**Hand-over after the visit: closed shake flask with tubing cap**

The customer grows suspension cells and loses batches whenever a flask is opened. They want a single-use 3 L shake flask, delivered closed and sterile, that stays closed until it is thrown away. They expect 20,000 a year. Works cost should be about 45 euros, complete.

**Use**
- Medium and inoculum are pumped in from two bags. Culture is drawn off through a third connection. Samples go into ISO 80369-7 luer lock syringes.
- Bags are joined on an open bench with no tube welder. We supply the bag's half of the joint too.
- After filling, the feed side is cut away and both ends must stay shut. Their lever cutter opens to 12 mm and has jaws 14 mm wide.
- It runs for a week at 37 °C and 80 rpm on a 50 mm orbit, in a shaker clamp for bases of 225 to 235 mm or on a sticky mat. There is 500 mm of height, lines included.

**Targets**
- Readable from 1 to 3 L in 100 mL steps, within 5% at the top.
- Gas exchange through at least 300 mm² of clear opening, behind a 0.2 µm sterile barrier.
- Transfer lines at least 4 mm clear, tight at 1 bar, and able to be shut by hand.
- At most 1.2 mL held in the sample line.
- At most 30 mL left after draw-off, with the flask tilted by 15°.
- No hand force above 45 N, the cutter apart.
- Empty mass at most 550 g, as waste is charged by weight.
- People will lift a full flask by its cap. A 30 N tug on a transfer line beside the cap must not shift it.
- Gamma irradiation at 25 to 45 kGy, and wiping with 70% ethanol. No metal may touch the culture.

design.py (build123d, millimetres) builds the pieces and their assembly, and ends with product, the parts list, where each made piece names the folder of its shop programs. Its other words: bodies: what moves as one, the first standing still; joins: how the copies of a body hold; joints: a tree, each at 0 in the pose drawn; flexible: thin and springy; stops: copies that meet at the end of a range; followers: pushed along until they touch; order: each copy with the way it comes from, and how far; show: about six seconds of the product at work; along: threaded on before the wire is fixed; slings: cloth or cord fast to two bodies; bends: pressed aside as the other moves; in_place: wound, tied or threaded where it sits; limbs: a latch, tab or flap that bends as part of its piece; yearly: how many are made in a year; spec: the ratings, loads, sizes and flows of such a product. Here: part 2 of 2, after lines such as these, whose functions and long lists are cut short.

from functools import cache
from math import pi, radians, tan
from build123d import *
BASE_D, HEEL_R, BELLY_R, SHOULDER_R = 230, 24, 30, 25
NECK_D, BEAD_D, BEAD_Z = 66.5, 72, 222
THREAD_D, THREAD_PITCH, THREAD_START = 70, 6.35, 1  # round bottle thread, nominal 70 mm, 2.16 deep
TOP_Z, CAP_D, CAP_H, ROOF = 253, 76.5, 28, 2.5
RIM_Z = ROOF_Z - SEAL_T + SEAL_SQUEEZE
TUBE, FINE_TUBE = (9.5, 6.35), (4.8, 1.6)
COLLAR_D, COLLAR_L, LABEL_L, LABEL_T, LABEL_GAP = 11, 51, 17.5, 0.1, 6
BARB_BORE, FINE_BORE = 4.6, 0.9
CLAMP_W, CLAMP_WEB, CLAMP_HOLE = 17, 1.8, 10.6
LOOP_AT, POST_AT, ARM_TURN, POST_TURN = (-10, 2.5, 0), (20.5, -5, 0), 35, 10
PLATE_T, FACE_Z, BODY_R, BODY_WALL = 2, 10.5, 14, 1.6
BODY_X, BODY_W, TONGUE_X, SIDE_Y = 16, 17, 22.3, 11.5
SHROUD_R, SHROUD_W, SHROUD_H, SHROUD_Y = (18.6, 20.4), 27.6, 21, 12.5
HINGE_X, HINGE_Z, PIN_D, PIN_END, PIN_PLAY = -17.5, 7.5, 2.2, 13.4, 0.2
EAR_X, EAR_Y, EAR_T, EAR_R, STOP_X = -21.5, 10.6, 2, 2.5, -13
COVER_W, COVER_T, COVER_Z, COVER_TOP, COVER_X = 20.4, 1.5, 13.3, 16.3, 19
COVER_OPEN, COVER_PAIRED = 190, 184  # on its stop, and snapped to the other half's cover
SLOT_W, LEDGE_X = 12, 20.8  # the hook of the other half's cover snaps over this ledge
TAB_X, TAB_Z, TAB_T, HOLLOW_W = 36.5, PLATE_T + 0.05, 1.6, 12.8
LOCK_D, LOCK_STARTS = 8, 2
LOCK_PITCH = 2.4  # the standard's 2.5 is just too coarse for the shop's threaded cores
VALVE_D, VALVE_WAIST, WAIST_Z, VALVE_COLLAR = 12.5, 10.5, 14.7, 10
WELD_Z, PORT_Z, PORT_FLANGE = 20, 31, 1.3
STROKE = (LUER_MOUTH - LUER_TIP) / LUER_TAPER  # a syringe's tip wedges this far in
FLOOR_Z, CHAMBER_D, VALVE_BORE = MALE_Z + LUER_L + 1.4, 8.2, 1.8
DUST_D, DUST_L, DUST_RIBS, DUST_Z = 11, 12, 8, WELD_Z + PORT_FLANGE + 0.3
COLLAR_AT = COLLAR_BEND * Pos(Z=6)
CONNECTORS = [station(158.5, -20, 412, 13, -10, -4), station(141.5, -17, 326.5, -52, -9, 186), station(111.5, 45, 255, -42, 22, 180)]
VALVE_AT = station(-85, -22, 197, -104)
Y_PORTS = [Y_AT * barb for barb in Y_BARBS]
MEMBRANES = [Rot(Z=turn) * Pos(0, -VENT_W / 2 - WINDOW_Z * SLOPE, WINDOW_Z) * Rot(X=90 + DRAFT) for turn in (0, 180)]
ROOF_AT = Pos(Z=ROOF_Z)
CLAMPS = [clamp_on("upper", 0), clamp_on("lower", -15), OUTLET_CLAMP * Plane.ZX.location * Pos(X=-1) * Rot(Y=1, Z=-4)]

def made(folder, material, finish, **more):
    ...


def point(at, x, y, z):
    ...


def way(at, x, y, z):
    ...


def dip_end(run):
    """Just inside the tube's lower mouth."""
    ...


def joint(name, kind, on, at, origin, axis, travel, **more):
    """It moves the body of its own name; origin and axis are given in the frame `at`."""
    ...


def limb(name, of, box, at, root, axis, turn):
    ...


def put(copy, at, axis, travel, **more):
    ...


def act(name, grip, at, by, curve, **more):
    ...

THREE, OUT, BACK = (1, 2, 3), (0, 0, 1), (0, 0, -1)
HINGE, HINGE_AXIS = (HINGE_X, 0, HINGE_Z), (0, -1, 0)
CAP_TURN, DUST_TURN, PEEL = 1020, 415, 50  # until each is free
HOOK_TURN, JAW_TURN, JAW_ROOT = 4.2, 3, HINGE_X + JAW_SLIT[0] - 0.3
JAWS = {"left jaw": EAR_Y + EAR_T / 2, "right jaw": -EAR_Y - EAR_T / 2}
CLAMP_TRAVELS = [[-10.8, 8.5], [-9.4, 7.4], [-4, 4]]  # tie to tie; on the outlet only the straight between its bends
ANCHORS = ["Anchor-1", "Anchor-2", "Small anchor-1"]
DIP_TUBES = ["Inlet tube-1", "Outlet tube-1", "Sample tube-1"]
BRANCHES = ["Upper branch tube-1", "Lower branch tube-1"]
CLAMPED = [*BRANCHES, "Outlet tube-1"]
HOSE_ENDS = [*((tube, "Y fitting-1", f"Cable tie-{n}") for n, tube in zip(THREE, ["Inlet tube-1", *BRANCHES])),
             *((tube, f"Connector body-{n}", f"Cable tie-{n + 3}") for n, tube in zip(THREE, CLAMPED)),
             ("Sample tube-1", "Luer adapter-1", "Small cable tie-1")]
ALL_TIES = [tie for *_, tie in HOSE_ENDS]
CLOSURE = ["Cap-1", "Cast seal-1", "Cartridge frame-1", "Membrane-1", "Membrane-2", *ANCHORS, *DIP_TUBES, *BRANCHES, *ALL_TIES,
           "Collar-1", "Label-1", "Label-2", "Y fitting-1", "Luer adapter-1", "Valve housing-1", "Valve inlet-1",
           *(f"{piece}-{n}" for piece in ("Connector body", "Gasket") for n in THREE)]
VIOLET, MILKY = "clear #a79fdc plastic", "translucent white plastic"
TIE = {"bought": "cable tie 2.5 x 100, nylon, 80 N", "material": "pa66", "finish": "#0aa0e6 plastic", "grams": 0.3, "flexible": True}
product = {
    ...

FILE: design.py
    "pieces": {
        "Flask": made("flask", "PC", "clear"),
        "Cap": made("cap", "PC", VIOLET),
        "Cast seal": made("seal", "silicone", "#dfe4f7 plastic"),
        "Cartridge frame": made("cartridge", "PC", "clear"),
        "Membrane": {"bought": "gamma-stable hydrophobic acrylic copolymer membrane 0.2 um, 22 x 17.5", "material": "acrylic",
                     "finish": "white plastic", "grams": 0.03},
        "Anchor": made("anchor", "stainless steel 316L", "stainless steel"),
        "Small anchor": made("small_anchor", "stainless steel 316L", "stainless steel"),
        "Inlet tube": made("inlet_tube", "silicone", MILKY, tube=TUBE[0]),
        "Outlet tube": made("outlet_tube", "silicone", MILKY, tube=TUBE[0]),
        "Sample tube": made("sample_tube", "silicone", MILKY, tube=FINE_TUBE[0]),
        "Upper branch tube": made("upper_branch", "silicone", MILKY, tube=TUBE[0]),
        "Lower branch tube": made("lower_branch", "silicone", MILKY, tube=TUBE[0]),
        "Collar": made("collar", "aluminium 3003-H14", "aluminium"),
        "Label": made("label", "PET", "white plastic", flexible=True),
        "Y fitting": {"bought": "barbed Y connector for 1/4 inch tubing", "material": "PP medical", "finish": "#e4e4e2 plastic", "grams": 1.4},
        "Pinch clamp": made("clamp", "PP medical", "white plastic"),
        "Connector body": made("connector_body", "PC", "white plastic"),
        "Gasket": made("gasket", "silicone", MILKY),
        "Peel film": {"bought": "hydrophobic polyethersulfone membrane 0.2 um on polyester nonwoven, die-cut strip 17 x 75 x 0.1",
                      "material": "PET", "finish": "white plastic", "grams": 0.06, "flexible": True},
        "Cover": made("cover", "PC", "#12398f plastic"),
        "Cable tie": TIE,
        "Small cable tie": TIE,
        "Luer adapter": made("adapter", "PP medical", "#eceef2 plastic"),
        "Valve housing": made("valve_housing", "PC", VIOLET),
        "Valve stem": made("valve_stem", "silicone", "#3f86d6 plastic"),
        "Valve inlet": made("valve_inlet", "PC", VIOLET),
        "Valve cap": made("valve_cap", "PC", VIOLET)},
    "bodies": {
        "flask": ["Flask-1"], "cap": CLOSURE, "valve cap": ["Valve cap-1"], "stem": ["Valve stem-1"],
        **{f"{body} {n}": [f"{piece}-{n}"] for body, piece in (("clamp", "Pinch clamp"), ("film", "Peel film"), ("cover", "Cover")) for n in THREE}},
    "joins": [
        *[["Cast seal-1", copy, "glue"] for copy in (*ANCHORS, *DIP_TUBES)],  # the casting bonds to their primed faces
        *[["Cast seal-1", copy, "overmould"] for copy in ("Cap-1", "Cartridge frame-1")],
        *[[anchor, "Cap-1", "snap"] for anchor in ANCHORS],
        *[[anchor, tube, "glue"] for anchor, tube in zip(ANCHORS, DIP_TUBES)],
        *[[f"Membrane-{n}", "Cartridge frame-1", "weld"] for n in (1, 2)],  # heat sealed
        ["Collar-1", "Inlet tube-1", "glue"],
        *[[f"Label-{n}", "Collar-1", "glue"] for n in (1, 2)],
        *[[tube, fitting, "press"] for tube, fitting, _ in HOSE_ENDS],  # stretched over a barb
        *[[tie, tube, "clamp"] for tube, _, tie in HOSE_ENDS],
        *[[f"Gasket-{n}", f"Connector body-{n}", "press"] for n in THREE],
        *[[f"Peel film-{n}", f"{piece}-{n}", "glue"] for n in THREE for piece in ("Connector body", "Cover")],  # a peelable heat seal
        ["Valve inlet-1", "Valve housing-1", "weld"],  # ultrasonic
        ["Luer adapter-1", "Valve housing-1", "press"]],  # a luer taper, drawn tight by its lugs in the lock thread
    "joints": [
        joint("cap", "screw", "flask", Pos(Z=RIM_Z), (0, 0, 0), OUT, [0, CAP_TURN], pitch=THREAD_PITCH, comes_out=True, holds_by=["Cast seal-1", "Flask-1"]),
        joint("valve cap", "screw", "cap", VALVE_AT, (0, 0, PORT_Z), OUT, [0, DUST_TURN], pitch=LOCK_STARTS * LOCK_PITCH, comes_out=True),
        # Only the stem's head travels, while its bellows shortens on the housing's floor
        joint("stem", "slide", "cap", VALVE_AT, (0, 0, PORT_Z), BACK, [0, STROKE], after={"valve cap": DUST_TURN}),
        # A clamp grips its tube lightly by its ridges, and can also be turned about it
        *[joint(f"clamp {n}", "slide", "cap", at, (0, 0, 0), (1, 0, 0), travel, slack=tube not in BRANCHES, holds_by=[f"Pinch clamp-{n}", tube])
          for n, at, tube, travel in zip(THREE, CLAMPS, CLAMPED, CLAMP_TRAVELS)],
        # The open cover snaps out of its gates, and the film rolls off the face behind it
        *[joint(f"film {n}", "slide", "cap", at, (0, 0, FACE_Z), (-1, 0, 0), [0, PEEL], after={f"cover {n}": COVER_PAIRED}, comes_out=True, holds_by="hand")
          for n, at in zip(THREE, CONNECTORS)],
        # A shut cover is held by its hook; once unhooked it swings freely
        *[joint(f"cover {n}", "hinge", f"film {n}", at, HINGE, HINGE_AXIS, [0, COVER_OPEN], holds_by="hand") for n, at in zip(THREE, CONNECTORS)]],
    "limbs": [
        *[limb(f"post {n}", f"Pinch clamp-{n}", [[13, POST_AT[1], -CLAMP_W], [26, 23, CLAMP_W]], at, POST_AT, BACK, POST_TURN) for n, at in zip(THREE, CLAMPS)],
        *[limb(f"arm {n}", f"Pinch clamp-{n}", [[-18, LOOP_AT[1], -CLAMP_W], [12, 28, CLAMP_W]], at, LOOP_AT, BACK, ARM_TURN) for n, at in zip(THREE, CLAMPS)],
        *[limb(f"hook {n}", f"Cover-{n}", [[BODY_X, -COVER_W, -4], [TAB_X + 1, COVER_W, FACE_Z]], at, (COVER_X + 0.5, 0, FACE_Z), (0, 1, 0), HOOK_TURN)
          for n, at in zip(THREE, CONNECTORS)],
        *[limb(f"{jaw} {n}", f"Connector body-{n}", [[EAR_X - 1, y - EAR_T, HINGE_Z], [JAW_ROOT, y + EAR_T, FACE_Z + 1]], at,
               (JAW_ROOT, y, FACE_Z - 1.2), (0, 1, 0), JAW_TURN) for jaw, y in JAWS.items() for n, at in zip(THREE, CONNECTORS)]],
    "stops": [
        {"joint": "cap", "at": 0, "between": ["Cast seal-1", "Flask-1"]},
        {"joint": "valve cap", "at": 0, "between": ["Valve cap-1", "Valve inlet-1"]},
        *[{"joint": f"clamp {n}", "at": end, "between": [f"Pinch clamp-{n}", f"Cable tie-{tie}"]}
          for n in (1, 2) for end, tie in zip(CLAMP_TRAVELS[n - 1], (n + 1, n + 3))],
        *[{"joint": f"cover {n}", "at": end, "between": [f"Cover-{n}", f"Connector body-{n}"]} for n in THREE for end in (0, COVER_OPEN)]],
    "bends": [["Valve stem-1", "Valve housing-1"]],
    "slings": [[f"Peel film-{n}", "cap", f"cover {n}"] for n in THREE],
    "followers": [
        *[{"joint": f"post {n}", "between": [f"post {n}", f"arm {n}"], "toward": -1} for n in THREE],
        *[{"joint": f"{spring} {n}", "between": [f"{spring} {n}", f"{piece}-{n}"], "toward": -1}
          for spring, piece in (("hook", "Connector body"), *((jaw, "Cover") for jaw in JAWS)) for n in THREE]],
    "order": [
        {"group": "cartridge", "steps": [{"put": ["Cartridge frame-1"]}, *[put(f"Membrane-{n}", at, OUT, 10) for n, at in zip((1, 2), MEMBRANES)]]},
        # The film's tail is led round the cover and sealed to it only once the cover is in
        *[{"group": f"connector {n}", "steps": [
            {"put": [f"Connector body-{n}"]}, put(f"Gasket-{n}", at, OUT, 20), put(f"Peel film-{n}", at, OUT, 20),
            put(f"Cover-{n}", at, (-1, 0, 0), 12, turn={"at": point(at, *HINGE), "axis": way(at, *HINGE_AXIS), "angle": COVER_PAIRED})]}
          for n, at in zip(THREE, CONNECTORS)],
        # The valve cap and the adapter are screwed on, not pushed
        {"group": "valve", "steps": [
            {"put": ["Valve housing-1"]},
            *[put(copy, VALVE_AT, OUT, 25) for copy in ("Valve stem-1", "Valve inlet-1", "Valve cap-1")],
            put("Luer adapter-1", VALVE_AT, BACK, 12)]},
        {"group": "closure", "steps": [
            {"put": ["Cap-1"]},
            {"put": ANCHORS, "from": BACK, "travel": 45},
            put("@cartridge", ROOF_AT, BACK, 35),
            *[{"put": [tube], "in_place": "threaded"} for tube in DIP_TUBES],
            {"put": ["Cast seal-1"], "in_place": "poured"},
            {"put": ["Collar-1"], "along": "Inlet tube-1"},
            {"put": ["Label-1", "Label-2"], "in_place": "wound"},
            put("Y fitting-1", Y_PORTS[0], BACK, 25),
            *[put(tube, port, OUT, 20) for tube, port in zip(BRANCHES, Y_PORTS[1:])],
            *[{"put": [f"Pinch clamp-{n}"], "along": tube} for n, tube in zip(THREE, CLAMPED)],
            *[put(f"@connector {n}", at, OUT, 20) for n, at in zip(THREE, CONNECTORS)],
            put("@valve", VALVE_AT, OUT, 12),
            {"put": ALL_TIES, "in_place": "tied"}]},
        {"put": ["Flask-1"]},
        put("@closure", ROOF_AT, OUT, 260)],  # the dip tubes are fed in, bending, and the cap is screwed down
    "show": [
        {"move": {"arm 1": ARM_TURN}, "seconds": 1},
        {"move": {"cover 1": COVER_PAIRED, "cover 3": COVER_OPEN}, "seconds": 1.5},
        {"move": {"film 1": PEEL}, "seconds": 1},
        {"move": {"arm 1": 0}, "seconds": 1},
        {"move": {"valve cap": DUST_TURN}, "seconds": 1.5}],
    "spec": {
        "size": [None, BASE_D, None], "grams": 470,
        "mates": [["Valve inlet-1", "luer female lock"], ["Valve housing-1", "luer male lock"]],
        "wetted": ["Flask-1", "Cast seal-1", "Cartridge frame-1", "Membrane-1", *DIP_TUBES, *BRANCHES, "Y fitting-1", "Connector body-1", "Gasket-1",
                   "Peel film-1", "Luer adapter-1", "Valve housing-1", "Valve stem-1", "Valve inlet-1"],
        "meets": ["water"], "range_c": [4, 40],
        "loads": [{"on": "Cap-1", "newtons": 35, "way": OUT}],
        "flows": [
            *[{"of": "water", "bar": 1, "in": point(at, 0, 0, PLATE_T), "out": dip_end(run), "open": {f"arm {n}": 0}, "shut": {f"arm {n}": ARM_TURN}, "bore": 4.5}
              for n, at, run in zip(THREE, CONNECTORS, ("inlet", "inlet", "outlet"))],
            {"of": "water", "bar": 0.5, "in": dip_end("sample"), "out": point(VALVE_AT, 0, 0, FLOOR_Z + 3), "bore": FINE_BORE}],
        "acts": [
            act("lift", "Flask-1", [0, -NECK_D / 2, 200], ["weight"], [[0, 0], [2, 4.6], [100, 4.6]], mate="bench"),
            act("close pinch clamp", "Pinch clamp-1", point(CLAMPS[0], 4, 20, 0), ["arm 1", "post 1", ["Pinch clamp-1", CLAMPED[0]]],
                [[0, 0], [12, 5], [25, 20], [27, 11], [32, 39], [ARM_TURN, 26]], joint="arm 1", hold="Pinch clamp-1"),
            act("open cover", "Cover-3", point(CONNECTORS[2], TAB_X - 4, 0, TAB_Z), ["hook 3"],
                [[0, 0], [2, 10], [3, 1], [6, 0.2], [COVER_OPEN, 0.2]], joint="cover 3", hold="Connector body-3"),
            act("latch two connector halves", "Connector body-3", point(CONNECTORS[2], 0, -SHROUD_R[1], FACE_Z), ["the other half's latch", "Gasket-3"],
                [[0, 0], [2, 1], [4.5, 26], [6.5, 10], [7.5, 30]], mate="aseptic connector half"),
            act("snap the two covers together", "Cover-3", point(CONNECTORS[2], LEDGE_X + 4, 0, TAB_Z + TAB_T), ["the other cover's hook and ledge"],
                [[0, 0], [1.5, 5], [2.5, 1], [3, 10]], mate="cover of the other half"),
            act("seal peel", "Cover-3", point(CONNECTORS[2], COVER_X - 4, COVER_W / 2, COVER_Z), ["left jaw 3", "right jaw 3", "the heat seal"],
                [[0, 0], [2, 10], [4.5, 1], [12, 7], [36, 7], [40, 2], [PEEL, 0]], joint="film 3", hold="Connector body-3"),
            act("release pinch clamp", "Pinch clamp-1", point(CLAMPS[0], 17.3, 17.3, 0), ["post 1"], [[0, 0], [POST_TURN, 16]], joint="post 1", hold="Pinch clamp-1"),
            # The force is that on the cutter's handles; its levers, about 12 to 1, shear the sleeve with 2.4 kN
            act("cut the collar", "Collar-1", point(COLLAR_AT, 0, COLLAR_D / 2, COLLAR_L / 2), ["crushing and shearing the sleeve, through the cutter's levers"],
                [[0, 0], [2, 60], [7, 120], [10, 200], [COLLAR_D, 20]], mate="collar cutter"),
            act("unscrew the valve cap", "Valve cap-1", point(VALVE_AT, DUST_D / 2, 0, PORT_Z), [["Valve cap-1", "Valve inlet-1"]],
                [[0, 50], [15, 5], [DUST_TURN, 2]], joint="valve cap", hold="Valve housing-1"),
            act("press a syringe into the valve", "Valve housing-1", point(VALVE_AT, VALVE_WAIST / 2, 0, WAIST_Z), ["Valve stem-1", "the luer taper"],
                [[0, 0], [0.5, 4], [2.8, 13], [4.7, 20], [STROKE - 0.3, 21], [STROKE, 25]], mate="syringe tip"),
            act("lock the syringe", "Valve housing-1", point(VALVE_AT, VALVE_WAIST / 2, 0, WAIST_Z), ["Valve stem-1", "the luer taper"],
                [[0, 5], [240, 25], [280, 100]], mate="luer male lock"),
            act("screw cap", "Cap-1", [CAP_D / 2, 0, TOP_Z - CAP_H / 2], [["Cast seal-1", "Flask-1"]],
                [[0, 1500], [57, 100], [CAP_TURN, 50]], joint="cap", hold="Flask-1")]},
}
